Subject: Extendable rubber-track undercarriage for our spider lifts and small cranes

Hello,

We need a hydraulic rubber-track undercarriage whose width can change, 100 a year. Our machines pass garden gates at 800 mm and work at 1100 mm (5 mm either way). It may be 1700 mm long and 400 mm high.

It carries 2500 kg, centred, and should weigh 450 kg itself. Loaded, it must climb 30 degrees, reach 3 km/h on the level, and turn on the spot on concrete at 800 mm. It must also change width loaded on smooth concrete, and hold that width without oil pressure. Ground pressure stays under 75 kPa, because we cross lawns. We need 80 mm of clearance under the middle, and 50 mm anywhere between the tracks.

Our machine's foot is 370 x 793 mm and sits low between the tracks. It has eight M12 bolts in two rows 342 mm apart, at 0, 210, 420 and 742 mm from the rear pair. An opening of 154 x 200 mm, centred 585 mm ahead of that pair, must stay clear for our hoses. We supply 27 to 35 l/min at 210 bar to each track, and 160 bar for the width. There is no electricity down there, but there is mud, stones and a pressure washer.

We can pay about 8,000 euros each. The shop we have in mind welds and machines steel to order. Its press brake can't fold deep channels in heavy plate, and it can't machine a welded frame over a metre long. There is no budget for press tools or rubber moulds.

Regards,
Purchasing, access machines

## Design

**What 3 tonnes on two tracks asks for**

Payload and undercarriage come to about 3055 kg, or 30.0 kN: 15.0 kN a track. I take 0.7 for rubber sliding on concrete and 8 % of the weight for rolling drag.

- Slope: 15.0 x (sin 30 + 0.08 cos 30) = 8.5 kN of pull a track.
- Turning at 800 mm, with the tracks' middles 600 mm apart and 1152 mm on the ground: 0.7 x 30.0 x 1.152 / (4 x 0.6) + 1.2 = 11.3 kN a track. This sizes the drives.
- Standing on a diagonal: one end of a track takes all its load.

**Fitting tracks round the customer's foot**

The foot's face lies at 293 mm, below the tracks' tops. At 800 mm it leaves (800 - 370) / 2 = 215 mm for each track, so a 230 mm track doesn't fit. A 200 mm track gives 30.0 / (2 x 0.2 x 1.152) = 65 kPa. I buy a 200 x 72 x 45 belt, because a mould of our own is ruled out. A 13-tooth sprocket makes the tracks 360 mm high; 15 teeth would make them 406.

**Sliding 150 mm a side from a narrow middle**

| Layout | Guided length at 1100 mm | Result |
|---|---|---|
| Opposed beams in line, meeting at the middle | 57 mm | At least 15.0 x 243 / 57 = 64 kN at the tails |
| One side's beam inside the other's | 134 mm | Two unlike track frames |
| Beams side by side, passing each other | 230 mm | Chosen |

Each track frame has two beams, 390 mm long. The right pair lies 65 mm ahead of the left pair, in twin sleeves with a 12 mm divider. At 800 mm each tail stops 12 mm short of the opposite side plate.

Strength decides their section, at the cost of mass, as a beam that breaks can tip the machine. The worst case is a track that stands on one end and pulls fully. That end lies up to 621 mm from the middle of its pair of beams, so the nearer beam carries 15.0 x (1/2 + 621 / 336) + 11.7 x 220 / 336 = 42.9 kN. I let it take the whole pull of 11.7 kN as well. Both act 268 mm out from its mouth pad, with 11,500 and 3,140 Nm:

| Section, 50 x 100 | Four weigh | Stress |
|---|---|---|
| 6 mm tube | 20 kg | 11,500 / 37.3 + 3,140 / 25.6 = 431 MPa |
| 10 mm tube | 32 kg | 11,500 / 57.7 + 3,140 / 34.5 = 290 MPa |
| Solid bar | 61 kg | 11,500 / 83.3 + 3,140 / 41.7 = 213 MPa; chosen |

Bar this thick yields at 335 MPa, which allows 335 / 1.5 = 223. Local peaks, which I estimate a third higher, stay near 280.

Acetal pads over each beam at the mouth and under its tail stand 176 mm apart. The tails press with 15.0 x 268 / 176 = 22.8 kN a side and the mouths with 37.8, which is about 11 MPa on a mouth pad if both beams share alike. Thinner pads opposite carry a hanging frame and leave 1.2 mm of play. The frame therefore tips a little, and the cylinders' eyes are bored 20.5 mm for 20 mm pins, so that they rock by 1.2 degrees.

**Pushing each side, and locking it**

One cylinder between both track frames would move the easier side first and leave the machine off centre. I use two, each pinned to the centre frame, with the stroke as both stops.

Narrowing under load is the hard case. The track scrubs with 0.7 x 15.0 = 10.5 kN. Acting 220 mm below the beams, that adds 13 kN at each row of pads. The pads then carry 87 kN and drag with about 10.4 kN at a friction of 0.12. A 50 mm bore with a 25 mm rod pulls 23.6 kN at 160 bar against the 20.9 needed, and pushes 31.4.

A double pilot-operated check valve sits on each barrel and is joined to it by steel pipes. No hose lies between the lock and the oil that it holds.

**Turning the sprockets**

I buy two-speed piston motors of 15 and 9 cm3 with a 41.25:1 planetary hub, spring brake and counterbalance valve. At 210 bar the slow range gives 1750 Nm, or 1750 / 0.149 = 11.7 kN, against 11.3 needed. At 27 l/min it runs only 2.3 km/h, so the second range is needed; that gives 3.8. The hub's own bearings carry the track's pull. Two knees brace each motor plate.

**Keeping the track on when a stone gets in**

A grease cylinder takes up 50 mm of slack, and behind it a coil spring yields by 30 mm. Reversing up the slope pulls both runs at the idler: 2 x 8.5 = 17.0 kN. The spring is fitted at 47 mm x 390 N/mm = 18.3 kN, so the idler stands still. Turning on the spot, the track that runs backward pulls with 2 x 11.3 = 22.6 kN, and its idler yields by 11 mm. Whether the sprocket then skips is to be tested; if so, the spring needs more preload. At the stop it reaches 30 kN and 631 MPa of plain torsion, so it must be preset.

The track comes back with the idler, so the frame's nose is cut back for it. At full recoil the walls clear the track by about 4 mm, and roof and rails clear its guide horns by 3. A roof as long as the rails would stand 14 mm deep in the horns' way.

The idler's blocks slide in the frame as welded, since we can't machine it and sending it out would eat into the 8,000 euros. They have 3 mm of play in height and 4 across.

**Track frames from flat plate**

A folded channel 206 mm deep in 8 mm plate is beyond the brake, so walls and roof are flats. The floor is a ladder that lets dirt fall out. Stringers arched over the rollers carry the twist past its two middle windows. The roller shafts lie in slots open below, so with the track off a roller drops out once its two bolts are removed.

**Materials and processes at 100 a year**

| Pieces | Material | Process, and what it asks |
|---|---|---|
| Frame plates, guards, covers | S355 | Laser-cut, guard bands rolled, mostly welded; no press tools |
| Beams | S355 drawn bar, as rolled bar can vary by more than the pads' play | Sawn, edges rounded, warmed before welding; 3 mm side play for paint and weld tolerances |
| Idlers, sprockets | 42CrMo4 | Cast with draft, machined, hardened |
| Rollers | C45 | Turned from slugs, middle rim hardened |
| Barrels, bases, saddles | S355 | Turned or milled; weldable; barrel honed last |
| Glands, rods, valve blocks | C45 | Turned or milled |
| Pins, wheel shafts, pilot pistons | 42CrMo4 | Turned |
| Slide pads | Acetal | Sawn and milled, or turned |
| Recoil springs | Spring steel | Coiled |

Tracks, drives, valve cartridges, bronze bushes, seals and fasteners are bought.

**Hoses, assembly and service**

There are no wires. Travel hoses leave through a notch in each motor cover; 304 mm stays free between the covers at the narrowest width. Width hoses come down through the bay, if the machine's foot is open over it, to valves that stand still.

1. Weld and paint the frames.
2. Fill the wheels with oil on the bench, then bolt in the rollers.
3. Slide in the idler units; bolt on drives and sprockets.
4. Pin the cylinders into the centre frame and fit their valves.
5. Set the pads, slide in both sides and pin the rods.
6. Lever on the tracks and pump in grease.

The track's grease valve is reached through a slot in the wall, and each beam has a nipple.

**Check against the brief**

| Target | Verdict |
|---|---|
| 800 and 1100 mm, ±5 | Missed at the tracks' ends; met at their middles with new pads, as the pins leave 1.2 mm of play a side. The beams' 3 mm of side play can let a track stand askew, with its ends out by about 6 mm at 800 and 10 mm at 1100, which misses it. One beam of each pair needs side pads, shimmed at assembly to take up this play; how closely they can run, and what their drag takes of the width cylinders' 11 %, is to be tested, and the width measured |
| 1700 long, 400 high | Met: about 1512 and 360 mm |
| Own mass 450 kg | Missed: estimated at 555 kg (centre frame 63, track frames 201, tracks 99, drives 56, idlers 77, rollers 42, cylinders 17). The solid beams are 61 - 20 = 41 kg of this. I see no cheap way to save 105 kg, so we ask the buyer whether the machine can bear it, and what the heavier forks, wider beams and stiffer sleeves add |
| 2500 kg payload | Not yet met: the floor's fork is too close to yield and the beam that gets side pads is too narrow, see below; then to be proof-tested |
| 30 degrees | Pull met, 11.7 against 8.5 kN; grip and brake to be tested |
| 3 km/h | Met: 3.8 at 27 l/min |
| Turn loaded at 800 mm | To be tested; 4 % in hand. If it stalls, the drives need larger motors |
| Change width loaded | To be tested; 11 % in hand. On rough ground it must roll or stand on outriggers |
| Hold width without pressure | Check valves do this; leakage to be tested. They have no relief, so the pressure that the locked oil gains as it warms is to be worked out; if it is too high, they need relief valves |
| 75 kPa | Met with the load over the tracks' middle: 65. The foot's middle lies 154 mm ahead of that; a load centred there would give about 108 at the front, so we ask the buyer where its centre lies; if it is there, the centre frame must sit further back between the tracks |
| Clearance 80 and 50 mm | Met: 92 under the side plates, 58 under the motor guards |
| Foot, bolts, hose opening | Bolts and hose opening met. We ask the buyer whether the foot is also open over the bay for the width hoses; if not, they must come down through the hose opening and run back under the front sleeve |
| Oil supply, no electricity | No electricity: met, none is used. Oil: 210 and 160 bar are what I reckon with; at 35 l/min the fast range turns the motors at 35,000 / 9 = 3,890 rpm, which their maker must allow. We ask the buyer for a drain and a pilot line to each drive |
| Mud, stones, washing | Sealed wheels, wipers and drains; to be tested |
| 8,000 euros | Not costed; to be priced with shop and suppliers before release. Flat plate, frames that aren't milled after welding, and bought tracks and drives serve it |
| Shop's limits | Met; on the frames, only the holes in lugs and cover tabs are finished after welding, in drill jigs |

Weak spots:

- The frames' plate yields at 355 MPa. With 9 kN sideways on the idler, I estimate 350 in the floor's fork. Little is left for a shock against a kerb. The fork needs heavier plate, but only ahead of the rollers, whose collars stand 3 mm under the floor. A stiffer fork passes more load to the 8 mm strips of floor beside the front roller. Fork and strips are to be worked out together for 355 / 1.5 = 237 MPa, with every local peak below yield.
- The side pads put a track's whole pull on one beam of each pair. At the mouth they would press on the sleeve's wall with about 11.7 x 444 / 176 = 29.5 kN. That wall is 8 mm thick and 105 high, so its stiffening is to be worked out with the pads. The 9 kN sideways on the idler belongs in that sum: it turns the track about its width cylinder with up to 9 x 638 = 5,740 Nm, or 5,740 / 41.7 = 138 MPa in that one beam. With the 11,500 / 83.3 = 138 MPa of its worst load that makes 276, above the 223 allowed, so this beam must be wider. The model that follows has neither the side pads and wider beam nor the heavier fork, and both hold up its release.
- In the beams' worst case one mouth pad carries 42.9 x 444 / 176 = 108 kN, or about 64 MPa, which is near what acetal bears. The proof test must show whether it stands this; if not, the pad must be larger. If it is crushed, the beam comes to rest on the side plate, 2.5 mm further on.
- About 20 kg of the overweight is bars and plates that stiffen the nose and the floor, and I keep them.

design.py (build123d, millimetres) builds the pieces and their assembly, and ends with product, the parts list, where each made piece names the folder of its shop programs. Its other words: bodies: what moves as one, the first standing still; joins: how the copies of a body hold; joints: a tree, each at 0 in the pose drawn; stops: copies that meet at the end of a range; couples: gears, screws, belts and cables; followers: pushed along until they touch; rolls: how it runs on the floor; springs: their two ends; order: each copy with the way it comes from, and how far; show: about six seconds of the product at work; along: threaded on before the wire is fixed; part_of: the larger machine; carries: the load of its use; yearly: how many are made in a year; spec: the ratings, loads, sizes and flows of such a product; drives: what moves each axis; tools: tool points with their payload. Part 1 of 3:

FILE: design.py
"""Extendable rubber-track undercarriage, 2.5 t, 800 to 1100 mm wide. x to the right, y to the front, z up; drawn at full width."""
import math

from build123d import *


# ---------------------------------------------------------------- layout
SIDES = (1, -1)  # right, left
TRACK_X = 450  # middle of each track at full width
STROKE = 150  # of each side
AXLE_Z = 180
TRACK_PITCH, TRACK_LINKS, TEETH = 72, 45, 13
PITCH_R = TEETH * TRACK_PITCH / (2 * math.pi)
WHEELBASE = (TRACK_LINKS - TEETH) * TRACK_PITCH / 2
SPROCKET_Y = -580
IDLER_Y = SPROCKET_Y + WHEELBASE
ROLLER_YS = (-335, -149, 73, 295)
CENTRE_Y = -16  # the slides and cylinders lie symmetric about this point

# ---------------------------------------------------------------- rubber track
TRACK_W = 200
TRACK_IN_R, TRACK_EDGE_R, TRACK_OUT_R = 135, 146, 160  # roller path, inner edge and floor of the tread, round a wheel
ROLLER_PATH_W, SHOULDER_W, SHOULDER_DROP = 100, 170, 3
BAND_W, BAND_H = 26, 4  # the plain strip along the tread's middle
LUG_H, LUG_SINK = AXLE_Z - TRACK_OUT_R, 2.1
LUG_TOP = ((17, 12), (44, 12), (57, 4), (87, 3), (87, -27), (59, -21), (45, -13), (17, -12))  # across, along
LUG_FOOT = ((11, 20), (46, 20), (59, 12), (100, 11), (100, -38), (57, -31), (43, -23), (11, -22))
SIPE_XS, SIPE_W, SIPE_DEEP = range(27, 80, 10), 1.2, 1.5
CROSS_L, CROSS_ANGLE, CROSS_DEEP = 30, 30, 2  # slits in the skin over each tooth pocket
GUIDE_GAP, GUIDE_W, GUIDE_L, GUIDE_H = 29, 17, 28, 22  # guide horns of the steel cores
POCKET_W, POCKET_DEEP, CORE_FOOT, CORE_BACK = 22, 22, 16, 46
TRACK_PHASE = 5  # first tooth pocket ahead of the sprocket's top
POCKETS = [TRACK_PHASE + k * TRACK_PITCH for k in range(TRACK_LINKS)]

# ---------------------------------------------------------------- centre frame
BEAM_W, BEAM_H, BEAM_R, BEAM_L, BEAM_Z = 50, 100, 3, 390, 220  # solid bar
BEAM_PLAY = 3  # sideways: takes up the bar's tolerance, the paint and the pitch of the welded beams
WEAR_L, WEAR_W, WEAR_T, WEAR_FIT, WEAR_LEAD = 50, 36, 2.5, 0.2, 1.5  # a pad over each beam at the mouth and one under its tail carry the machine
KEY_L, KEY_H, KEY_PLAY, KEY_ROOM = 24, 5, 0.5, 6  # the rib on a pad's back, and its notch in the cheek or slot in the floor
COUNTER_D, COUNTER_T, COUNTER_LEAD = 32, 1.5, 1  # round pads opposite carry a track frame that hangs; they are thinner by the bar's tolerance and the paint
COUNTER_TAIL_X, COUNTER_MOUTH_X, STEM_D, STEM_L, STEM_PRESS, STEM_ROOM = -5, 170, 8, 4, 0.1, 4.5  # their stems are pressed into the sleeve's roof and floor
BORE_W, BORE_H = BEAM_W + BEAM_PLAY, BEAM_H + 2 * WEAR_T + WEAR_FIT
SLEEVE_L, SLEEVE_T, SLEEVE_FLOOR_T, DIVIDER_T, SLEEVE_PITCH = 370, 8, 10, 12, 336
SLEEVE_W = 2 * BORE_W + DIVIDER_T + 2 * SLEEVE_T
SLEEVE_TOP, SLEEVE_BOTTOM = BEAM_Z + BORE_H / 2 + SLEEVE_T, BEAM_Z - BORE_H / 2 - SLEEVE_FLOOR_T
SLEEVE_YS = (CENTRE_Y + SLEEVE_PITCH / 2, CENTRE_Y - SLEEVE_PITCH / 2)
STAGGER = (BORE_W + DIVIDER_T) / 2  # the right beams lie this far ahead of a sleeve's middle, the left ones behind
PLUG_SLOT_L, PLUG_SLOT_W, PLUG_SLOT_PITCH = 60, 10, 120  # plug welds to the divider
TAIL_KEY_X, SLIDE_NIPPLE_X, SLIDE_NIPPLE_M, DRAIN_X, DRAIN = 15, 60, 8, -170, 12  # in the floor under each beam
TOP_T, TOP_REAR, TOP_FRONT, TOP_CORNER_R = 12, -247, 546, 10
BAY_W, BAY_REAR, BAY_FRONT, BAY_R = 300, -210, 194, 8
WINDOW_W, WINDOW_L, WINDOW_Y, WINDOW_R = 154, 200, 375, 10
HOST_M, HOST_SINK, HOST_ROOM, HOST_X, HOST_YS = 12, 15, 14, 171, (-210, 0, 210, 532)  # M12 for the host's bolts
CHEEK_T, CHEEK_L, CHEEK_BOTTOM, CHEEK_TOP = 12, 488, 148, 288
BELLY_Z, BELLY_L, BELLY_RAMP = 92, 220, 110  # the cheek is deeper between the sleeves, where it carries the frame's twist
PASSAGE_W, PASSAGE_BOTTOM, PASSAGE_TOP, PASSAGE_R = 78, 148, 252, 18  # for the cylinder and the track frame's lugs
COLLAR_T, COLLAR_W, COLLAR_H = 10, 148, 128
KEY_T, KEY_X = CHEEK_T - KEY_PLAY, WEAR_L / 2 - COLLAR_T - CHEEK_T / 2  # the rib lies off the pad's middle: the upper pad ends flush with the collar
GUSSET, GUSSET_T, GUSSET_CLIP = 70, 8, 10
RIB_X, RIB_L, RIB_H, RIB_TIP, RIB_T = 135, 290, 95, 15, 8  # under the overhang

# ---------------------------------------------------------------- track frames
FRAME_W, FRAME_T, FRAME_BOTTOM, FRAME_TOP, FRAME_REAR = 136, 8, 78, 284, -409
FRAME_IN = FRAME_W - 2 * FRAME_T
WALL_X = TRACK_X - FRAME_W / 2  # face of the inner wall
ROOF_T, ROOF_FRONT, WALL_FRONT = 10, 575, 615  # the roof ends short of the walls' top edge: at full recoil the track's guide horns pass ahead of it
ROOF_Z = FRAME_TOP - ROOF_T
NOSE = ((560, FRAME_BOTTOM), (650, 125), (676, 180), (665, 225))
FLOOR_T, FLOOR_FRONT, FLOOR_WINDOW_W = 10, 640, 104
FLOOR_WINDOWS = ((-394, -262, 20), (-225, -73, 40), (-3, 149, 40), (230, 355, 20))  # rear, front, corner radius: the rollers stand in these and dirt falls out
STRINGER_T, STRINGER_H, STRINGER_L, STRINGER_REAR, STRINGER_CLIP, ARCH_ROOM = 20, 30, 585, -260, 10, 4  # carry the frame's twist past the floor's windows
RUNG_L, RUNG_T = 100, 10  # doubles the floor's two middle rungs, from stringer to stringer
RUNG_YS = [(rear + front) / 2 for (_, rear, _), (front, _, _) in zip(FLOOR_WINDOWS[1:], FLOOR_WINDOWS[2:])]
FORK_W, RIM_SLOT_W, ROOF_FORK, FLOOR_FORK = 66, 36, (455, 415), (408, 382)  # where the room for the idler's shoulders and for its rim ends
SPRING_Z = 215
SLOT_H, GREASE_SLOT, REAR_SLOT = 40, (330, SPRING_Z, 156), (-333, 190, 104)  # y, z, length
STUB_D, STUB_PLAY, STUB_LEAD = 20, 0.5, 3  # the ends of a roller's shaft go up into slots in the walls, whose crowns carry the load
BULKHEAD_T, BULKHEAD_HOLE, BULKHEAD_CLIP, STIFFENER_Y = 12, 59, 10, -232
RAIL, RAIL_L, RAIL_REAR, RAIL_CLIP = 20, 260, 355, 16  # clipped in front for the guide horns; one over each of the idler's blocks and one under the floor that it slides on: they stiffen the nose
CROSS_TIE_W = 35  # joins the roots of the two lower rails
END_TIE_T, END_TIE_H = 15, 25  # under the floor, backs the end plate at the lower knee
HORN_ROOM_Z, HORN_ROOM_W, HORN_ROOM_FLARE = 104, 80, 10  # the track's guide horns pass under the end plate here
KNEE_T, KNEE_L, KNEE_DEEP, KNEE_ROOT, KNEE_TIP, KNEE_R = 15, 85, 10, 25, 8, 35  # brace the motor plate against the track's pull
SKID_T, SKID_L, SKID_RAMP, SKID_H = 15, 560, 70, 30.5  # carries the upper run
PAD_T, BEAM_PAD_W, BEAM_PAD_H, BEAM_PAD_Z, LUG_PAD_W, LUG_PAD_H, PAD_R = 15, 76, 144, 207, 96, 80, 5
PAD_X = WALL_X - PAD_T
END_T, MOTOR_PLATE_T, MOTOR_BORE_PLAY = 15, 15, 0.2  # the bore closes a little as the guard is welded on
END_Y = FRAME_REAR - END_T
GUARD_X, GUARD_R, GUARD_T, GUARD_ROOF_L, GUARD_OPEN = 306, 122, 6, 87, 44  # the band ends GUARD_OPEN degrees behind the top
GUARD_W = WALL_X - GUARD_X
GUARD_REACH, GUARD_DROP = END_Y - SPROCKET_Y, 90  # the band's front end, from the axle
GUARD_RISE = 90 - math.degrees(math.atan2(GUARD_DROP, GUARD_REACH) + math.acos(GUARD_R / math.hypot(GUARD_REACH, GUARD_DROP)))
GUARD_RUN = math.sqrt(GUARD_REACH**2 + GUARD_DROP**2 - GUARD_R**2)
TOOTH_SLOT_W, TOOTH_SLOT_H = 34, 90  # the sprocket passes the end plate here
COVER_NOTCH = 55  # above the axle: the host's hoses reach the drive's ports through it
TAB_T, TAB_W, TAB_REACH, TAB_CLIP, TAB_Y, COVER_T, COVER_M = 8, 28, 16, 2, 114, 4, 8
TAB_R = GUARD_R - GUARD_T - TAB_REACH
TAB_BACK = math.sqrt((GUARD_R - GUARD_T) ** 2 - (TAB_W / 2 - TAB_CLIP) ** 2) - TAB_REACH
TABS = (((-TAB_BACK, 0), -90), ((TAB_Y, TAB_R), 180), ((TAB_Y, TAB_Y * math.tan(math.radians(GUARD_RISE)) - TAB_R / math.cos(math.radians(GUARD_RISE))), GUARD_RISE))

# ---------------------------------------------------------------- width cylinders: z runs from the base pin along the rod, x up
CYLINDER_Z, CYLINDER_OFFSET, BASE_PIN_X, ROD_PIN_X = 200, 50, 163, 326
PIN_D, PIN_FIT, PIN_END, CLIP_D, CLIP_T, CLIP_GROOVE = 20, 0.05, 3, 19, 1.2, 1.3  # circlips DIN 471
EYE_D, EYE_W, EYE_PLAY, LUG_T, LUG_LAND = 40, 26, 3, 12, 4
EYE_BORE = 20.5  # each eye rocks on its pin as the track frame tips in its sleeves
LUG_GAP = EYE_W + EYE_PLAY
PIN_GRIP = LUG_GAP + 2 * LUG_T + 1
PIN_L = PIN_GRIP + 2 * (CLIP_GROOVE + PIN_END)
ROD_LUG_W, ROD_LUG_R, BASE_LUG_W, BASE_LUG_R, BASE_LUG_ARM = 84, 22, 60, 18, 80
BARREL_D, CYL_BORE, ROD_D, ROD_FIT = 60, 50, 25, 0.08  # the chrome takes up half of the fit
BASE_SHOULDER, BARREL_START, CHAMBER_FLOOR, BARREL_END = 20, 26, 32, 259
SPIGOT_FIT, RUN_OUT_D, RUN_OUT_Z = 0.1, 50.6, 41  # the base's seat in the barrel, in which the hone runs out
PISTON_L, PISTON_FIT, PISTON_STEP, RELIEF_D, PISTON_GROOVE_Z = 27, 0.08, 7, 44, 12
PISTON_RING_D, PISTON_RING_W, PISTON_RING_DEEP = 18.7, 2.5, 6.5  # O-ring 15.6 x 1.78 in a groove at the rod's shoulder, squeezed 18 %: shuts the way through the thread
STUD_L, STUD_LAND, STUD_FIT = 26, 3, 0.06  # the rod's end in the piston: a plain land backs the O-ring and centres the piston
PISTON_Z = CHAMBER_FLOOR + STROKE
GLAND_Z = PISTON_Z + PISTON_L
GLAND_NOSE, GLAND_LAND, GLAND_M, GLAND_FLANGE = 8, 28, 54, 8
GLAND_THREAD = BARREL_END - GLAND_Z - GLAND_LAND
GLAND_L = BARREL_END - GLAND_Z + GLAND_FLANGE
GLAND_RING_Z, GLAND_RING_D, GLAND_RING_W = 15, 45.2, 4.15  # O-ring 44.6 x 3, squeezed 20 %
ROD_BUSH_D, ROD_BUSH_L, ROD_SEAL_Z, WIPER_D, WIPER_H, ROD_GAP = 28, 20, 40, 33, 5, 0.3
SEAL_WALL, SEAL_H, SEAL_GROOVE = 5, 7, 8  # the piston's seal and the grease ram's U-cup
ROD_SEAL_D, ROD_SEAL_H, ROD_SEAL_GROOVE = 33, 5, 6
SQUEEZE = 1.4  # on the diameter of the lip that slides
FINE = 1.5  # pitch of the cylinder's threads
RELIEF_W, RELIEF_DEEP = 3.15, 1.1  # thread reliefs
STUD_PLAIN = PISTON_RING_W + STUD_LAND + RELIEF_W
SPANNER_HOLE, GLAND_SPANNER, PISTON_SPANNER = 5, 23, 15
ROD_M, ROD_THREAD, NECK_D, NECK_L, NECK_STEP, EYE_FLAT = 18, 22, 30, 67, 9, 28
ROD_PIN_Z = BASE_PIN_X + ROD_PIN_X
ROD_L = ROD_PIN_Z - NECK_L - GLAND_Z  # between the shoulders
SET_M, SET_L, SET_Z = 6, 10, 18
OIL_WAY, PORT_ZS = 5, (37, 212)
BOSS_D, BOSS_H, BOSS_SEAT, BOSS_SOCKET = 16, 18, 28.8, 4
BOSS_SPIGOT_D, BOSS_SPIGOT, BRAZE_GAP = 10, 2, 0.1
PIPE_D, PIPE_WALL, PIPE_X, SOCKET_D, PAD_SOCKET = 8, 1.5, 39, 8.1, 6
VALVE_L, VALVE_W, VALVE_H, VALVE_Z, SADDLE_BOTTOM, SADDLE_TOP = 100, 60, 40, 109, 22, 48
PIPE_STARTS = (PORT_ZS[0] + BOSS_D / 2 - BOSS_SOCKET, VALVE_Z + VALVE_L / 2 - PAD_SOCKET)
PIPE_LS = (VALVE_Z - VALVE_L / 2 + PAD_SOCKET - PIPE_STARTS[0], PORT_ZS[1] - BOSS_D / 2 + BOSS_SOCKET - PIPE_STARTS[1])
VALVE_SCREWS = [(x, y) for x in (-35, 0, 35) for y in (-20, 20)]
VALVE_M, VALVE_HOLE, VALVE_CBORE, VALVE_CBORE_DEEP, VALVE_TAP = 6, 6.6, 11, 6.5, 14
CARTRIDGE_M, CARTRIDGE_THREAD, CARTRIDGE_NOSE, CARTRIDGE_L, CHAMBER_DEEP, PILOT_D = 20, 12, 15, 29, 21, 12
NOSE_RING_Z, NOSE_RING_D, NOSE_RING_W, NOSE_LEAD = 25.5, 12.6, 2.1, 1  # O-ring 12.5 x 1.5, squeezed 20 %; it enters its bore over a 30 degree cone
BONDED_ID, BONDED_WEB, BONDED_OD, BONDED_T, BONDED_LIP = 20.7, 23.3, 28, 1.5, 0.2  # bonded seal M20 under the cartridge's head
POPPET_SEAT, POPPET_SEAT_Z, POPPET_HEAD, POPPET_WAIST, POPPET_D, POPPET_L = 7, 2, 7.6, 4, 10, 19
OUTLET_X, INLET_X, FACE_RING_D, FACE_RING_DEEP = 32, 17, 10, 1.15  # O-rings 7 x 1.5
G14, G14_PITCH, G14_CORE, G14_TAP = 13.157, 1.337, 11.8, 14  # ports G1/4, ISO 228
PILOT_FIT, PILOT_L, PILOT_PIN_D, PILOT_GAP, PILOT_TRAVEL = 0.03, 20, 4, 0.6, 3  # the land stays 1.5 short of the inlet
PILOT_STOP_D, PILOT_STOP_FLATS, PILOT_FILLET = 10, 5.5, 0.5  # lands on the cartridge's nose; the oil passes its flats
CARTRIDGE_X = VALVE_L / 2 - CARTRIDGE_L  # of the nose
PILOT_STOP, PILOT_END = CARTRIDGE_X - PILOT_TRAVEL, CARTRIDGE_X - PILOT_GAP

# ---------------------------------------------------------------- rollers and idlers
SHAFT_D, SHAFT_SEAT, SHAFT_FIT, PRESS_FIT, COLLAR_FIT = 30, 25, 0.04, 0.04, 0.05  # press seats are ground; the collars are bored, the blocks reamed
BUSH_D, BUSH_L, BUSH_FLANGE_D, BUSH_FLANGE = 38, 25, 46, 4  # flanged bronze bushes, in oil
LIP_SEAL_D, LIP_SEAL_W, LIP_SEAT = 55, 10, 10.5  # cassette seals
THRUST_D, THRUST_L, THRUST_PLAY, WHEEL_GAP = 40, 12.5, 0.25, 1.5  # a nose on each collar and block carries the seal, and behind it bears on the bush's flange
THRUST_DEEP = THRUST_L - WHEEL_GAP  # the nose's end, from the wheel's face
FLANGE_SEAT_D, FLANGE_SEAT = BUSH_FLANGE_D + 1, THRUST_DEEP + THRUST_PLAY + BUSH_FLANGE
SUMP_D, SUMP_L = 50, 16  # the oil chamber between the bushes
OIL_PLUG_M, OIL_PLUG_L, OIL_PLUG_TAP, FILL_WAY, FILL_HOLE, FILL_Z = 8, 8, 11, 7, 4, 6  # it is filled through the shaft's outer end
RIM_W, RIM_CHAMFER = 26, 1
ROLLER_D, ROLLER_HUB_D, ROLLER_L, ROLLER_TREAD_X = 110, 62, 96, 34
ROLLER_Z = AXLE_Z - TRACK_IN_R + ROLLER_D / 2
ROLLER_M, ROLLER_TAP, ROLLER_PLUG, ROLLER_WASHER_T, END_COLLAR_D, END_COLLAR_L = 12, 22, 30, 6, 60, 10
ROLLER_SPAN = ROLLER_L + 2 * (WHEEL_GAP + END_COLLAR_L)  # over the collars
ROLLER_X = WALL_X + FRAME_T + ROLLER_SPAN / 2  # the inner wall is clamped to its collar; the outer end floats in its slot
ROLLER_ENDS = (ROLLER_SPAN / 2 + FRAME_T + 2, ROLLER_SPAN / 2 + FRAME_T - 2)  # of the shaft: outer, inner
ROLLER_JOURNAL, ROLLER_SEATS = ROLLER_L - 2 * THRUST_DEEP, ROLLER_SPAN - 1
IDLER_SHOULDER_R, IDLER_SHOULDER_W, IDLER_RING_R, IDLER_WEB, IDLER_HUB_R, IDLER_NECK_R, IDLER_L = 110, 56, 95, 16, 37, 32, 90
IDLER_DRAFT, IDLER_FILLET, IDLER_HOLE, IDLER_HOLE_R, IDLER_HOLES = 2, 6, 36, 66, 4
ARM_H, ARM_FRONT, ARM_BACK = 108, 45, 145
ARM_PLAY, ARM_SIDE_PLAY = 3, 4  # in all, between floor and rail and between the walls: the blocks run in the nose as it is welded
ARM_CLIP = 7  # their outer edges clear the 6 mm fillet welds of floor and rail to the wall
ARM_RECESS_D, ARM_DRAIN_L, ARM_DRAIN_W = 70, 40, 10  # the idler's hub runs in this recess, which is open below
RAIL_TOP_Z = ROOF_Z - RAIL / 2
ARM_Z = RAIL_TOP_Z - (RAIL + ARM_H + ARM_PLAY) / 2
FLOOR_TOP = ARM_Z - (ARM_H + ARM_PLAY) / 2
RAIL_ZS = (RAIL_TOP_Z, FLOOR_TOP - FLOOR_T - RAIL / 2)
ARM_X = IDLER_L / 2 - THRUST_DEEP  # inner face
ARM_T = (FRAME_IN - ARM_SIDE_PLAY) / 2 - ARM_X
IDLER_SHAFT_L = 2 * (ARM_X + ARM_T) - 1
YOKE_T, YOKE_H, YOKE_M, YOKE_HOLE, YOKE_SCREW_PITCH, ARM_TAP = 20, 96, 12, 13.5, 60, 24
YOKE_Y = IDLER_Y - ARM_BACK - YOKE_T  # rear face

# ---------------------------------------------------------------- tensioner
TAKE_UP, RECOIL = 50, 30  # the recoil lets the track ride over a sprocket whose teeth are packed with stones
RAM_D, RAM_L, RAM_WIPER_D = 40, 104, 48
GREASE_D, GREASE_HEAD, GREASE_DEEP, GREASE_SEAL_Z, GREASE_FIT = 60, 40, 100, 12, 0.1
GREASE_L = GREASE_HEAD + GREASE_DEEP
GREASE_SPIGOT_D, GREASE_SPIGOT, GREASE_PRESS, DOWEL_D, DOWEL_L, DOWEL_X, DOWEL_PLAY = 25, 18, 0.06, 6, 16, 21, 0.2  # the dowel keeps the valve facing the wall's slot
NIPPLE_Z, NIPPLE_FACE, NIPPLE_SPOT, NIPPLE_M, NIPPLE_PITCH, NIPPLE_TAP, NIPPLE_SEAT = 28, 28, 20, 12, 1.25, 16, 20
# 390 N/mm, preset: 18 kN as fitted, which holds the idler in reverse on the steepest slope, and 30 kN at the stop
SPRING_D, SPRING_WIRE, SPRING_L, SPRING_FREE, SPRING_COILS = 110, 22, 330, 377, 9
SEAT_D, SEAT_T, SEAT_SPIGOT, SEAT_CONE, SEAT_BOSS_D, SEAT_BOSS, SEAT_HOLE = 100, 14, 24, 14, 64, 10, 20.5
SEAT_SPIGOT_D = BULKHEAD_HOLE - 1  # its cone finds the bulkhead's hole from 9 mm off
SEAT_L = SEAT_SPIGOT + SEAT_T + SEAT_BOSS
TIE_D, TIE_M, TIE_PITCH, TIE_ENGAGED, TIE_TAIL, CENTRE_HOLE = 30, 20, 2.5, 20, 30, 5
TIE_FLATS, TIE_FLAT_Z, TIE_FLAT_L = 24, 25, 20  # for a 24 mm spanner
TIE_BODY = SPRING_L - 2 * SEAT_BOSS - RECOIL
TIE_FRONT, TIE_REAR, TIE_THREAD = -SEAT_L - TIE_ENGAGED, TIE_BODY + RECOIL + SEAT_L + TIE_TAIL, TIE_ENGAGED + 2 * TIE_PITCH
GREASE_Y = YOKE_Y - GREASE_L  # the grease barrel's mouth
RAM_Y = YOKE_Y - GREASE_HEAD - TAKE_UP  # the ram's tip
SPRING_FRONT = RAM_Y - RAM_L - SEAT_SPIGOT - SEAT_T
BULKHEAD_Y = SPRING_FRONT - SPRING_L - SEAT_T  # front face

# ---------------------------------------------------------------- travel drives: z runs outward from the frame flange, y up
DRIVE_X = WALL_X + MOTOR_PLATE_T
DRIVE_PILOT, DRIVE_PCD, DRIVE_BOLTS, DRIVE_M, DRIVE_HOLE, DRIVE_FLANGE_D, DRIVE_FLANGE_T = 140, 157, 8, 10, 11, 176, 16  # the drive's standard faces
MOTOR_BORE = DRIVE_PILOT + MOTOR_BORE_PLAY
DRIVE_FIT, FLANGE_SPAN, HUB_D, HUB_END, HUB_COVER = 0.05, 45, 136, 148, 12
PORT_BLOCK_L, PORT_BLOCK_TOP, PORT_BLOCK_FACE, PORT_BLOCK_BACK, MOTOR_D = 108, 42, -78, -34, 130
TRAVEL_PORTS = ((16.5, -55, 22), (-16.5, -55, 22), (43, -48, 17), (-43, -48, 17), (31, -68, 12))  # along, across, plug: A and B G3/8, drain and pilot G1/4, gauge
MOTOR_SCREWS, NAMEPLATE_L, NAMEPLATE_W = ((-24, 50), (0, 55), (24, 50)), 40, 26
MOTOR_PISTON_D, MOTOR_PISTON_R = 13.5, 23  # nine pistons on a 14 degree swash plate: 15 cm3
SPINDLE_D, SPINDLE_END, MAIN_BEARING_D, MAIN_BEARING_W, MAIN_BEARING_ZS = 95, 78, 120, 13, (44, 63)
SUN_TEETH, RING_TEETH, MODULE, PLANET_PIN = 12, 66, 1.75, 18  # both planetary stages
SUN_D, RING_D = SUN_TEETH * MODULE, RING_TEETH * MODULE
STAGE = 1 + RING_TEETH / SUN_TEETH
SLOW_STAGE, FAST_STAGE = (80, 103), (113, 130)
SPROCKET_T, SPROCKET_WEB, SPROCKET_SEAT_D, SPROCKET_DRAFT = 20, 16, 186, 2
ROOT_R, TIP_R, TOOTH_FOOT, TOOTH_TIP, TOOTH_FILLET = TRACK_IN_R, 154, 44, 22, 6
SPROCKET_HOLE, SPROCKET_HOLE_R, SPROCKET_HOLES = 11, 113, 4  # for the puller

ON_BASE = (Align.CENTER, Align.CENTER, Align.MIN)
HANGING = (Align.CENTER, Align.CENTER, Align.MAX)


def drilled(d, depth):
    """A drilled hole with its 140 degree point, from z = 0 downward."""
    with BuildPart(mode=Mode.PRIVATE) as hole:
        with BuildSketch(Plane.XZ):
            Polygon((0, 0), (0, -depth - d / 2 * math.tan(math.radians(20))), (d / 2, -depth), (d / 2, 0), align=None)
        revolve(axis=Axis.Z)
    return hole.part


def tapped(m, pitch, depth, core=None):
    """A blind thread from z = 0 downward; its core hole is three pitches deeper."""
    return drilled(core or round(m - pitch + 0.01, 1), depth + 3 * pitch) + Solid.make_cylinder(m / 2, depth, Plane.XY.offset(-depth))


def rims(part, radius, *heights):
    """The circular edges of that radius at those heights."""
    return [e for e in part.edges().filter_by(GeomType.CIRCLE) if abs(e.radius - radius) < 0.001 and any(abs(e.arc_center.Z - z) < 0.001 for z in heights)]


# ================================================================ centre frame
def make_top_plate():
    with BuildPart() as plate:
        with BuildSketch():
            with Locations((0, (TOP_FRONT + TOP_REAR) / 2)):
                RectangleRounded(SLEEVE_L, TOP_FRONT - TOP_REAR, TOP_CORNER_R)
            with Locations((0, (BAY_FRONT + BAY_REAR) / 2)):
                RectangleRounded(BAY_W, BAY_FRONT - BAY_REAR, BAY_R, mode=Mode.SUBTRACT)
            with Locations((0, WINDOW_Y)):
                RectangleRounded(WINDOW_W, WINDOW_L, WINDOW_R, mode=Mode.SUBTRACT)
        extrude(amount=TOP_T)
        with Locations(*[(s * HOST_X, y, TOP_T) for s in SIDES for y in HOST_YS]):
            CounterSinkHole(HOST_M / 2, HOST_SINK / 2, counter_sink_angle=90)
    return plate.part


def sleeve_roof(holes):
    """holes is a sketch of the room for the tip of a host's bolt."""
    seat = drilled(STEM_D, STEM_ROOM)
    with BuildPart() as roof:
        with BuildSketch():
            Rectangle(SLEEVE_L, SLEEVE_W)
            with Locations(*[(s * HOST_X, 0) for s in SIDES]):
                add(holes, mode=Mode.SUBTRACT)
        extrude(amount=SLEEVE_T)
        with Locations(*[Location((s * COUNTER_TAIL_X, s * STAGGER, 0), (180, 0, 0)) for s in SIDES]):
            add(seat, mode=Mode.SUBTRACT)
    return roof.part


def make_front_sleeve_roof():
    return sleeve_roof(Pos(0, SLEEVE_W / 2) * SlotOverall(SLEEVE_W - 2 * (HOST_YS[2] - SLEEVE_YS[0]) + HOST_ROOM, HOST_ROOM, rotation=90))


def make_rear_sleeve_roof():
    return sleeve_roof(Pos(0, HOST_YS[0] - SLEEVE_YS[1]) * Circle(HOST_ROOM / 2))


def make_sleeve_floor():
    with BuildPart() as floor:
        with BuildSketch():
            Rectangle(SLEEVE_L, SLEEVE_W)
            with GridLocations(PLUG_SLOT_PITCH, 0, 3, 1):
                SlotOverall(PLUG_SLOT_L, PLUG_SLOT_W, mode=Mode.SUBTRACT)
            with Locations(*[(s * TAIL_KEY_X, s * STAGGER) for s in SIDES]):
                SlotOverall(KEY_L + KEY_PLAY, KEY_T + KEY_PLAY, rotation=90, mode=Mode.SUBTRACT)
            for x, d in ((SLIDE_NIPPLE_X, SLIDE_NIPPLE_M), (DRAIN_X, DRAIN), (COUNTER_MOUTH_X, STEM_D)):
                with Locations(*[(s * x, s * STAGGER) for s in SIDES]):
                    Circle(d / 2, mode=Mode.SUBTRACT)
        extrude(amount=SLEEVE_FLOOR_T)
    return floor.part


def make_sleeve_wall():
    with BuildPart() as wall:
        Box(SLEEVE_L, BORE_H, SLEEVE_T, align=ON_BASE)
    return wall.part


def make_sleeve_divider():
    with BuildPart() as divider:
        Box(SLEEVE_L, BORE_H, DIVIDER_T, align=ON_BASE)
    return divider.part


def make_cheek():
    """Closes the other side's sleeves, and lets this side's beams and cylinder through."""
    with BuildPart() as cheek:
        with BuildSketch() as outline:
            half = [(CHEEK_L / 2, CHEEK_TOP), (CHEEK_L / 2, CHEEK_BOTTOM), (BELLY_L / 2 + BELLY_RAMP, CHEEK_BOTTOM), (BELLY_L / 2, BELLY_Z)]
            Polygon(*[(-x, z) for x, z in half], *half[::-1], align=None)
            fillet(outline.vertices(), PAD_R)
            with Locations((STAGGER, BEAM_Z)), GridLocations(SLEEVE_PITCH, 0, 2, 1):
                RectangleRounded(BORE_W, BORE_H, PAD_R, mode=Mode.SUBTRACT)
                with Locations((0, BORE_H / 2)):
                    RectangleRounded(KEY_L + KEY_PLAY, 2 * KEY_ROOM, KEY_ROOM - KEY_H, mode=Mode.SUBTRACT)
            with Locations((CYLINDER_OFFSET, (PASSAGE_TOP + PASSAGE_BOTTOM) / 2)):
                SlotOverall(PASSAGE_TOP - PASSAGE_BOTTOM, PASSAGE_W, rotation=90, mode=Mode.SUBTRACT)
            with Locations((CYLINDER_OFFSET, PASSAGE_TOP)):
                RectangleRounded(PASSAGE_W, PASSAGE_W / 2 + PASSAGE_R, PASSAGE_R, align=(Align.CENTER, Align.MAX), mode=Mode.SUBTRACT)
        extrude(amount=CHEEK_T)
    return cheek.part


def make_wear_pad():
    """Its back lies on z = 0, about the middle of its rib; the beam slides on its top."""
    with BuildPart() as pad:
        with Locations((-KEY_X, 0, 0)):
            Box(WEAR_L, WEAR_W, WEAR_T, align=ON_BASE)
        chamfer(pad.edges().group_by(Axis.Z)[-1].filter_by(Axis.Y), WEAR_LEAD)
        with BuildSketch():
            SlotOverall(KEY_L, KEY_T, rotation=90)
        extrude(amount=-KEY_H)
    return pad.part


def make_counter_pad():
    """Its back lies on z = 0, about its stem."""
    with BuildPart() as pad:
        Cylinder(COUNTER_D / 2, COUNTER_T, align=ON_BASE)
        Cylinder((STEM_D + STEM_PRESS) / 2, STEM_L, align=HANGING)
        chamfer(rims(pad, COUNTER_D / 2, COUNTER_T), COUNTER_LEAD)
        chamfer(rims(pad, (STEM_D + STEM_PRESS) / 2, -STEM_L), 0.5)
    return pad.part


def make_mouth_collar():
    with BuildPart() as collar:
        with BuildSketch():
            RectangleRounded(COLLAR_W, COLLAR_H, PAD_R)
            with Locations((STAGGER, 0)):
                RectangleRounded(BORE_W, BORE_H, PAD_R, mode=Mode.SUBTRACT)
        extrude(amount=COLLAR_T)
    return collar.part


def make_gusset():
    with BuildPart() as gusset:
        with BuildSketch():
            Polygon((GUSSET_CLIP, 0), (GUSSET, 0), (GUSSET, 4), (4, GUSSET), (0, GUSSET), (0, GUSSET_CLIP), align=None)
        extrude(amount=GUSSET_T)
    return gusset.part


def make_rib():
    with BuildPart() as rib:
        with BuildSketch():
            Polygon((0, -GUSSET_CLIP), (0, -RIB_H), (RIB_TIP, -RIB_H), (RIB_L, -RIB_TIP), (RIB_L, 0), (GUSSET_CLIP, 0), align=None)
        extrude(amount=RIB_T)
    return rib.part


def lug_foot(reach, width, radius):
    """The angle at which a lug's flank leaves its nose; the foot lies at x = reach."""
    return math.degrees(math.atan2(width / 2, reach - LUG_LAND) + math.acos(radius / math.hypot(width / 2, reach - LUG_LAND)))


def make_base_lug():
    """Stands in the corner of cheek and sleeve, so that the sleeve takes the cylinder's thrust."""
    cheek, sleeve = SLEEVE_L / 2 - BASE_PIN_X, CYLINDER_OFFSET - (SLEEVE_PITCH - SLEEVE_W) / 2
    foot = lug_foot(cheek, BASE_LUG_W, BASE_LUG_R)
    with BuildPart() as lug:
        with BuildSketch():
            with BuildLine():
                nose = CenterArc((0, 0), BASE_LUG_R, foot, 180 - foot)
                Polyline(nose @ 1, (-BASE_LUG_R, -BARREL_D / 2), (cheek - BASE_LUG_ARM, sleeve + LUG_LAND), (cheek - BASE_LUG_ARM, sleeve), (cheek - GUSSET_CLIP, sleeve),
                         (cheek, sleeve + GUSSET_CLIP), (cheek, BASE_LUG_W / 2), (cheek - LUG_LAND, BASE_LUG_W / 2), nose @ 0)
            make_face()
        extrude(amount=LUG_T)
        Hole(PIN_D / 2)
    return lug.part


def make_rod_lug():
    reach, half = PAD_X - ROD_PIN_X, ROD_LUG_W / 2
    foot = lug_foot(reach, ROD_LUG_W, ROD_LUG_R)
    with BuildPart() as lug:
        with BuildSketch():
            with BuildLine():
                nose = CenterArc((0, 0), ROD_LUG_R, foot, 360 - 2 * foot)
                Polyline(nose @ 1, (reach - LUG_LAND, -half), (reach, -half), (reach, half), (reach - LUG_LAND, half), nose @ 0)
            make_face()
        extrude(amount=LUG_T)
        Hole(PIN_D / 2)
    return lug.part


# ================================================================ track frames
# A channel of this plate is too deep and too heavy for the brake, so walls and roof are welded from flats
def make_frame_wall():
    """x runs forward, y up."""
    with BuildPart() as wall:
        with BuildSketch() as outline:
            Polygon((FRAME_REAR, FRAME_TOP), (FRAME_REAR, FRAME_BOTTOM), *NOSE, (WALL_FRONT, FRAME_TOP), align=None)
            fillet([v for v in outline.vertices() if v.X > 0 and v.Y < FRAME_TOP - 1], 20)
            for y, z, length in (GREASE_SLOT, REAR_SLOT):
                with Locations((y, z)):
                    SlotOverall(length, SLOT_H, mode=Mode.SUBTRACT)
            with Locations(*[(y, FRAME_BOTTOM) for y in ROLLER_YS]):
                SlotOverall(2 * (ROLLER_Z - FRAME_BOTTOM) + STUB_D, STUB_D + STUB_PLAY, rotation=90, mode=Mode.SUBTRACT)
                RegularPolygon((STUB_D + STUB_PLAY) / 2 + STUB_LEAD, 4, mode=Mode.SUBTRACT)
        extrude(amount=FRAME_T)
    return wall.part


def forked(front, fork):
    """A strip between the walls, forked round the idler."""
    with BuildSketch() as strip:
        with Locations((0, FRAME_REAR)):
            Rectangle(FRAME_IN, front - FRAME_REAR, align=(Align.CENTER, Align.MIN))
        for width, end in zip((FORK_W, RIM_SLOT_W), fork):
            with Locations((0, end)):
                RectangleRounded(width, WHEELBASE, RIM_SLOT_W / 2 - 1, align=(Align.CENTER, Align.MIN), mode=Mode.SUBTRACT)
    return strip.sketch


def make_frame_roof():
    strip = forked(ROOF_FRONT, ROOF_FORK)
    with BuildPart() as roof:
        extrude(strip, amount=ROOF_T)
    return roof.part


def make_frame_floor():
    """A ladder that ties the walls together between the rollers and leaves the frame open underneath."""
    strip = forked(FLOOR_FRONT, FLOOR_FORK)
    with BuildPart() as floor:
        with BuildSketch():
            add(strip)
            for rear, front, radius in FLOOR_WINDOWS:
                with Locations((0, (rear + front) / 2)):
                    RectangleRounded(FLOOR_WINDOW_W, front - rear, radius, mode=Mode.SUBTRACT)
        extrude(amount=FLOOR_T)
    return floor.part


def make_stringer():
    """Stands in the corner of floor and wall, arched over the rollers; x runs forward, y up."""
    with BuildPart() as stringer:
        with BuildSketch() as side:
            with Locations((STRINGER_REAR, FLOOR_TOP)):
                Rectangle(STRINGER_L, STRINGER_H, align=(Align.MIN, Align.MIN))
            chamfer(side.vertices().group_by(Axis.Y)[-1], STRINGER_CLIP)
            with Locations(*[(y, ROLLER_Z) for y in ROLLER_YS]):
                Circle(ROLLER_D / 2 + ARCH_ROOM, mode=Mode.SUBTRACT)
        extrude(amount=STRINGER_T)
    return stringer.part


def make_rung_plate():
    with BuildPart() as plate:
        Box(FRAME_IN - 2 * STRINGER_T, RUNG_L, RUNG_T, align=ON_BASE)
    return plate.part


def make_bulkhead():
    """Stands on the stringers; its corners are clipped for the welds."""
    bottom = FLOOR_TOP + STRINGER_H
    with BuildPart() as bulkhead:
        with BuildSketch() as outline:
            with Locations((0, bottom)):
                Rectangle(FRAME_IN, ROOF_Z - bottom, align=(Align.CENTER, Align.MIN))
            chamfer(outline.vertices(), BULKHEAD_CLIP)
            with Locations((0, SPRING_Z)):
                Circle(BULKHEAD_HOLE / 2, mode=Mode.SUBTRACT)
        extrude(amount=BULKHEAD_T)
    return bulkhead.part


def make_knee():
    """x runs outward along the end plate, y back along the motor plate."""
    reach = TRACK_X + FRAME_IN / 2 - DRIVE_X
    with BuildPart() as knee:
        with BuildSketch() as outline:
            Polygon((KNEE_TIP, 0), (reach, 0), (reach, KNEE_DEEP), (KNEE_ROOT, KNEE_DEEP), (KNEE_TIP, KNEE_L), (0, KNEE_L), (0, KNEE_TIP), align=None)
            fillet(outline.vertices().filter_by_position(Axis.Y, KNEE_DEEP - 1, KNEE_DEEP + 1).sort_by(Axis.X)[0], KNEE_R)
        extrude(amount=KNEE_T)
    return knee.part


def make_guide_rail():
    with BuildPart() as rail:
        Box(RAIL, RAIL_L, RAIL, align=(Align.CENTER, Align.MIN, Align.CENTER))
        chamfer(rail.edges().filter_by(Axis.X).group_by(Axis.Y)[-1].sort_by(Axis.Z)[-1], RAIL_CLIP)
    return rail.part


def make_cross_tie():
    with BuildPart() as tie:
        Box(FRAME_IN - 2 * RAIL, CROSS_TIE_W, RAIL)
    return tie.part


def make_end_tie():
    with BuildPart() as tie:
        Box(FRAME_IN, END_TIE_T, END_TIE_H)
    return tie.part


def make_skid():
    half = SKID_L / 2
    with BuildPart() as skid:
        with BuildSketch() as side:
            Polygon((-half, 0), (half, 0), (half, 8), (half - SKID_RAMP, SKID_H), (SKID_RAMP - half, SKID_H), (-half, 8), align=None)
            fillet(side.vertices().group_by(Axis.Y)[-1], 100)
        extrude(amount=SKID_T)
    return skid.part


def make_beam():
    with BuildPart() as beam:
        with BuildSketch():
            RectangleRounded(BEAM_W, BEAM_H, BEAM_R)
        extrude(amount=BEAM_L)
    return beam.part


def make_beam_pad():
    with BuildPart() as pad:
        with BuildSketch():
            RectangleRounded(BEAM_PAD_W, BEAM_PAD_H, PAD_R)
        extrude(amount=PAD_T)
    return pad.part


def make_lug_pad():
    with BuildPart() as pad:
        with BuildSketch():
            RectangleRounded(LUG_PAD_W, LUG_PAD_H, PAD_R)
        extrude(amount=PAD_T)
    return pad.part


def make_end_plate():
    """Closes the box and the motor guard; x from the middle of the track, outward."""
    inner, step, top = GUARD_X - TRACK_X, DRIVE_X - TRACK_X, AXLE_Z + GUARD_R
    with BuildPart() as plate:
        with BuildSketch():
            foot = [(FRAME_W / 2, FRAME_BOTTOM), (HORN_ROOM_W / 2 + HORN_ROOM_FLARE, FRAME_BOTTOM), (HORN_ROOM_W / 2, HORN_ROOM_Z)]
            Polygon((inner, AXLE_Z - GUARD_DROP), *[(-x, z) for x, z in foot], *foot[::-1], (FRAME_W / 2, FRAME_TOP), (step + top - FRAME_TOP - 8, FRAME_TOP), (step, top), (inner, top), align=None)
            with Locations((0, AXLE_Z)):
                SlotOverall(TOOTH_SLOT_H, TOOTH_SLOT_W, rotation=90, mode=Mode.SUBTRACT)
        extrude(amount=END_T)
    return plate.part


def guard_sketch():
    """The D shape of the motor plate, the guard and its cover, about the axle."""
    with BuildSketch() as shape:
        with BuildLine():
            back = CenterArc((0, 0), GUARD_R, 90, 180 + GUARD_RISE)
            Polyline(back @ 1, (GUARD_REACH, -GUARD_DROP), (GUARD_REACH, GUARD_R), back @ 0)
        make_face()
    return shape.sketch


def make_motor_plate():
    shape = guard_sketch()
    with BuildPart() as plate:
        extrude(shape, amount=MOTOR_PLATE_T)
        Hole(MOTOR_BORE / 2)
        chamfer(rims(plate, MOTOR_BORE / 2, 0, MOTOR_PLATE_T), 0.5)
        with PolarLocations(DRIVE_PCD / 2, DRIVE_BOLTS, 180 / DRIVE_BOLTS):
            Hole(DRIVE_HOLE / 2)
    return plate.part


def make_guard_band():
    with BuildPart() as band:
        with BuildSketch():
            with BuildLine():
                arcs = [CenterArc((0, 0), r, 90 + GUARD_OPEN, 180 + GUARD_RISE - GUARD_OPEN) for r in (GUARD_R, GUARD_R - GUARD_T)]
                runs = [PolarLine(arc @ 1, GUARD_RUN, GUARD_RISE) for arc in arcs]
                Line(arcs[0] @ 0, arcs[1] @ 0)
                Line(runs[0] @ 1, runs[1] @ 1)
            make_face()
        extrude(amount=GUARD_W, dir=(0, 0, 1))
    return band.part


def make_guard_roof():
    with BuildPart() as roof:
        Box(GUARD_W, GUARD_ROOF_L, GUARD_T, align=ON_BASE)
    return roof.part


def make_cover_tab():
    with BuildPart() as tab:
        with BuildSketch() as outline:
            with Locations((0, -TAB_REACH)):
                Rectangle(TAB_W, TAB_REACH + 11, align=(Align.CENTER, Align.MIN))
            fillet(outline.vertices().group_by(Axis.Y)[-1], 10)
            chamfer(outline.vertices().group_by(Axis.Y)[0], TAB_CLIP)
        extrude(amount=TAB_T)
        Hole(COVER_M / 2)
    return tab.part


def make_motor_cover():
    shape = guard_sketch()
    with BuildPart() as cover:
        extrude(shape, amount=COVER_T)
        fillet(cover.edges().filter_by(Axis.Z).group_by(Axis.X)[-1], PAD_R)
        with BuildSketch():
            with Locations((GUARD_REACH - GUARD_ROOF_L, COVER_NOTCH)):
                RectangleRounded(GUARD_REACH - GUARD_ROOF_L + GUARD_R * math.sin(math.radians(GUARD_OPEN)), GUARD_R, PAD_R, align=(Align.MAX, Align.MIN))
        extrude(amount=COVER_T, mode=Mode.SUBTRACT)
        with Locations(*[at for at, _ in TABS]):
            Hole((COVER_M + 2) / 2)
    return cover.part


# ================================================================ width cylinders
def make_barrel():
    with BuildPart() as barrel:
        with BuildSketch(Plane.XZ):
            land, bore = BARREL_END - GLAND_THREAD, CYL_BORE / 2
            Polygon((bore, RUN_OUT_Z + 1), (RUN_OUT_D / 2, RUN_OUT_Z), (RUN_OUT_D / 2, BARREL_START), (BARREL_D / 2, BARREL_START), (BARREL_D / 2, BARREL_END), (GLAND_M / 2, BARREL_END),
                    (GLAND_M / 2, land), (bore + 1, land), (bore, land - 3), align=None)  # 20 degree lead-in for the seals
        revolve(axis=Axis.Z)
        with Locations(*[Plane((BOSS_SEAT, 0, z), z_dir=(1, 0, 0)) for z in PORT_ZS]):
            Cylinder(BOSS_D / 2, BOSS_H, align=ON_BASE, mode=Mode.SUBTRACT)
            Cylinder((BOSS_SPIGOT_D + BRAZE_GAP) / 2, BOSS_SPIGOT, align=HANGING, mode=Mode.SUBTRACT)
            Cylinder(OIL_WAY / 2, BOSS_H, mode=Mode.SUBTRACT)
    return barrel.part


def eye_flats(start, end):
    """What is milled off a ball end to leave an eye, and the bore for its pin."""
    with BuildPart(mode=Mode.PRIVATE) as waste:
        with Locations(*[(s * EYE_W, 0, start) for s in SIDES]):
            Box(EYE_W, 2 * EYE_D, end - start, align=ON_BASE)
        Cylinder(EYE_BORE / 2, 2 * EYE_W, rotation=(0, 90, 0))
    return waste.part


def make_cylinder_base():
    waste = eye_flats(-EYE_D, BASE_SHOULDER)
    with BuildPart() as base:
        Sphere(EYE_D / 2)
        Cylinder(EYE_D / 2, BASE_SHOULDER, align=ON_BASE)
        with Locations((0, 0, BASE_SHOULDER)):
            Cylinder(BARREL_D / 2, BARREL_START - BASE_SHOULDER, align=ON_BASE)
            Cylinder((RUN_OUT_D - SPIGOT_FIT) / 2, CHAMBER_FLOOR - BASE_SHOULDER, align=ON_BASE)
        chamfer(rims(base, BARREL_D / 2, BARREL_START), 2)  # weld groove
        chamfer(rims(base, (RUN_OUT_D - SPIGOT_FIT) / 2, CHAMBER_FLOOR), 1)
        add(waste, mode=Mode.SUBTRACT)
    return base.part

def make_gland():
    bore, flange = (ROD_D + ROD_GAP) / 2, GLAND_L - GLAND_FLANGE
    spanner = drilled(SPANNER_HOLE, 5)
    with BuildPart() as gland:
        with BuildSketch(Plane.XZ):
            Polygon((bore, 0), (RELIEF_D / 2, 0), (RELIEF_D / 2, GLAND_NOSE), ((CYL_BORE - SPIGOT_FIT) / 2, GLAND_NOSE), ((CYL_BORE - SPIGOT_FIT) / 2, GLAND_LAND + 6),
                    (GLAND_M / 2, GLAND_LAND + 6), (GLAND_M / 2, flange), (BARREL_D / 2, flange), (BARREL_D / 2, GLAND_L), (bore, GLAND_L), align=None)
            for r0, r1, z, length in ((GLAND_RING_D / 2, CYL_BORE, GLAND_RING_Z, GLAND_RING_W), (GLAND_M / 2 - RELIEF_DEEP, CYL_BORE, flange - RELIEF_W, RELIEF_W),
                                      (0, ROD_BUSH_D / 2, 0, ROD_BUSH_L), (0, ROD_SEAL_D / 2, ROD_SEAL_Z, ROD_SEAL_GROOVE), (0, WIPER_D / 2, GLAND_L - WIPER_H, WIPER_H)):
                with Locations((r0, z)):
                    Rectangle(r1 - r0, length, align=Align.MIN, mode=Mode.SUBTRACT)
        revolve(axis=Axis.Z)
        chamfer(rims(gland, (CYL_BORE - SPIGOT_FIT) / 2, GLAND_NOSE) + rims(gland, GLAND_M / 2, GLAND_LAND + 6) + rims(gland, BARREL_D / 2, GLAND_L), 1)
        chamfer(rims(gland, ROD_BUSH_D / 2, 0) + rims(gland, WIPER_D / 2, GLAND_L), 0.5)
        with Locations(*[(0, s * GLAND_SPANNER, GLAND_L) for s in SIDES]):
            add(spanner, mode=Mode.SUBTRACT)
    return gland.part


def make_piston():
    r = (CYL_BORE - PISTON_FIT) / 2
    spanner = drilled(SPANNER_HOLE, 5)
    with BuildPart() as piston:
        with BuildSketch(Plane.XZ):
            Polygon((ROD_M / 2, 0), (RELIEF_D / 2, 0), (RELIEF_D / 2, PISTON_STEP), (r, PISTON_STEP), (r, PISTON_L), (ROD_M / 2, PISTON_L), align=None)
            with Locations((CYL_BORE / 2 - SEAL_WALL, PISTON_GROOVE_Z)):
                Rectangle(SEAL_WALL, SEAL_GROOVE, align=Align.MIN, mode=Mode.SUBTRACT)
        revolve(axis=Axis.Z)
        with Locations((0, 0, PISTON_L)):
            Cylinder(PISTON_RING_D / 2, PISTON_RING_DEEP, align=HANGING, mode=Mode.SUBTRACT)
        chamfer(rims(piston, r, PISTON_STEP, PISTON_L), 1)
        chamfer(rims(piston, PISTON_RING_D / 2, PISTON_L), 0.3)
        with Locations(*[Location((0, s * PISTON_SPANNER, 0), (180, 0, 0)) for s in SIDES]):
            add(spanner, mode=Mode.SUBTRACT)
    return piston.part


def make_rod():
    r, m, neck = (ROD_D - ROD_FIT) / 2, ROD_M / 2, ROD_M / 2 - RELIEF_DEEP
    piston_end, eye_end = ([(0, end), (m - 1, end), (m, end - 1), (m, relief), (neck, relief), (neck, 0), (r - 0.6, 0), (r, -2)]  # from a shoulder outward
                           for end, relief in ((STUD_L, STUD_PLAIN), (ROD_THREAD, RELIEF_W)))
    with BuildPart() as rod:
        with BuildSketch(Plane.XZ):
            Polygon(*[(x, -z) for x, z in piston_end], *[(x, ROD_L + z) for x, z in eye_end[::-1]], align=None)
        revolve(axis=Axis.Z)
        with Locations((0, 0, -PISTON_RING_W)):
            Cylinder((PISTON_RING_D - STUD_FIT) / 2, STUD_LAND, align=HANGING)
    return rod.part


def make_rod_eye():
    waste, thread = eye_flats(-EYE_FLAT, EYE_D), tapped(ROD_M, FINE, ROD_THREAD + 3)
    with BuildPart() as eye:
        with BuildSketch(Plane.XZ):
            with BuildLine():
                ball = CenterArc((0, 0), EYE_D / 2, 0, 90)
                Polyline(ball @ 1, (0, -NECK_L), (NECK_D / 2 - 1, -NECK_L), (NECK_D / 2, 1 - NECK_L), (NECK_D / 2, NECK_STEP - NECK_L), (EYE_D / 2, NECK_STEP + (EYE_D - NECK_D) / 2 - NECK_L), ball @ 0)
            make_face()
        revolve(axis=Axis.Z)
        add(waste, mode=Mode.SUBTRACT)
        with Locations(Location((0, 0, -NECK_L), (180, 0, 0))):
            add(thread, mode=Mode.SUBTRACT)
        with Locations(Plane((0, 0, SET_Z - NECK_L), z_dir=(1, 0, 0))):
            Cylinder(SET_M / 2, NECK_D, align=ON_BASE, mode=Mode.SUBTRACT)
    return eye.part


def make_port_boss():
    way = drilled(OIL_WAY, PIPE_X - BOSS_SEAT + BOSS_SPIGOT + 2.5)
    with BuildPart() as boss:
        Cylinder(BOSS_D / 2, BOSS_H, align=ON_BASE)
        chamfer(rims(boss, BOSS_D / 2, BOSS_H), 1.5)
        Cylinder(BOSS_SPIGOT_D / 2, BOSS_SPIGOT, align=HANGING)
        with Locations(Location((0, 0, -BOSS_SPIGOT), (180, 0, 0))):
            add(way, mode=Mode.SUBTRACT)
        with Locations(Plane((0, 0, PIPE_X - BOSS_SEAT), z_dir=(1, 0, 0))):
            Cylinder(OIL_WAY / 2, BOSS_D, align=ON_BASE, mode=Mode.SUBTRACT)
            with Locations((0, 0, BOSS_D / 2 - BOSS_SOCKET)):
                Cylinder(SOCKET_D / 2, BOSS_D, align=ON_BASE, mode=Mode.SUBTRACT)
    return boss.part


def tube(outside, bore, length):
    with BuildPart() as part:
        Cylinder(outside / 2, length, align=ON_BASE)
        Hole(bore / 2)
    return part.part


def make_base_pipe():
    return tube(PIPE_D, PIPE_D - 2 * PIPE_WALL, PIPE_LS[0])


def make_rod_pipe():
    return tube(PIPE_D, PIPE_D - 2 * PIPE_WALL, PIPE_LS[1])


def make_valve_saddle():
    """Welded on the barrel, whose axis is x; leads the valve's outlets to the two pipes."""
    screw, down, along = tapped(VALVE_M, 1, VALVE_TAP), drilled(OIL_WAY, SADDLE_TOP - PIPE_X + 2.5), drilled(OIL_WAY, VALVE_L / 2 - OUTLET_X)
    with BuildPart() as saddle:
        with BuildSketch(Plane.YZ):
            with Locations((0, SADDLE_BOTTOM)):
                Rectangle(VALVE_W, SADDLE_TOP - SADDLE_BOTTOM, align=(Align.CENTER, Align.MIN))
            Circle(BARREL_D / 2, mode=Mode.SUBTRACT)
        extrude(amount=VALVE_L / 2, both=True)
        with Locations(*[(x, y, SADDLE_TOP) for x, y in VALVE_SCREWS]):
            add(screw, mode=Mode.SUBTRACT)
        with Locations(*[(s * OUTLET_X, 0, SADDLE_TOP) for s in SIDES]):
            add(down, mode=Mode.SUBTRACT)
        with Locations(*[Plane((s * VALVE_L / 2, 0, PIPE_X), z_dir=(s, 0, 0)) for s in SIDES]):
            add(along, mode=Mode.SUBTRACT)
            Cylinder(SOCKET_D / 2, PAD_SOCKET, align=HANGING, mode=Mode.SUBTRACT)
    return saddle.part


def make_valve_block():
    """Double pilot-operated check valve: oil at either inlet opens its own cartridge, and through the pilot piston the other one."""
    port = tapped(G14, G14_PITCH, G14_TAP, G14_CORE)
    with BuildPart() as block:
        Box(VALVE_L, VALVE_W, VALVE_H, align=ON_BASE)
        chamfer(block.edges().group_by(Axis.Z)[-1], 1)
        with Locations(*[(x, y, VALVE_H) for x, y in VALVE_SCREWS]):
            CounterBoreHole(VALVE_HOLE / 2, VALVE_CBORE / 2, VALVE_CBORE_DEEP)
        with Locations(*[Plane((s * VALVE_L / 2, 0, VALVE_H / 2), z_dir=(s, 0, 0)) for s in SIDES]):
            for d, depth in ((CARTRIDGE_M, CARTRIDGE_THREAD + 2), (CARTRIDGE_M - FINE, CHAMBER_DEEP), (CARTRIDGE_NOSE, CARTRIDGE_L + 1), (PILOT_D, VALVE_L / 2)):
                Cylinder(d / 2, depth, align=HANGING, mode=Mode.SUBTRACT)
            with Locations((0, 0, -CHAMBER_DEEP)):
                Cone(CARTRIDGE_NOSE / 2, CARTRIDGE_NOSE / 2 + NOSE_LEAD, NOSE_LEAD / math.tan(math.radians(30)), align=HANGING, mode=Mode.SUBTRACT)
        with Locations(*[(s * OUTLET_X, 0, 0) for s in SIDES]):
            Cylinder(OIL_WAY / 2, VALVE_H / 2, align=ON_BASE, mode=Mode.SUBTRACT)
            Cylinder(FACE_RING_D / 2, FACE_RING_DEEP, align=ON_BASE, mode=Mode.SUBTRACT)
        with Locations(*[Plane((s * INLET_X, -VALVE_W / 2, VALVE_H / 2), z_dir=(0, -1, 0)) for s in SIDES]):
            add(port, mode=Mode.SUBTRACT)
            Cylinder(OIL_WAY / 2, VALVE_W / 2, align=HANGING, mode=Mode.SUBTRACT)
    return block.part


def make_pilot_piston():
    """At each end a push pin for the poppet, and behind it a flattened stop."""
    with BuildPart() as piston:
        Cylinder(PILOT_STOP_D / 2, 2 * PILOT_STOP)
        with Locations(*[(0, s * (PILOT_STOP_FLATS + PILOT_D) / 2, 0) for s in SIDES]):
            Box(PILOT_D, PILOT_D, 2 * PILOT_STOP, mode=Mode.SUBTRACT)
        Cylinder((PILOT_D - PILOT_FIT) / 2, PILOT_L)
        chamfer(rims(piston, (PILOT_D - PILOT_FIT) / 2, PILOT_L / 2, -PILOT_L / 2), 0.5)
        Cylinder(PILOT_PIN_D / 2, 2 * PILOT_END)
        fillet(rims(piston, PILOT_PIN_D / 2, PILOT_STOP, -PILOT_STOP), PILOT_FILLET)
    return piston.part


def make_pin():
    r = (PIN_D - PIN_FIT) / 2
    with BuildPart() as pin:
        with BuildSketch(Plane.XZ):
            Rectangle(r, PIN_L, align=(Align.MIN, Align.CENTER))
            with Locations(*[(CLIP_D / 2, s * (PIN_GRIP + CLIP_GROOVE) / 2) for s in SIDES]):
                Rectangle(r, CLIP_GROOVE, align=(Align.MIN, Align.CENTER), mode=Mode.SUBTRACT)
        revolve(axis=Axis.Z)
        chamfer(rims(pin, r, PIN_L / 2, -PIN_L / 2), 1)
    return pin.part
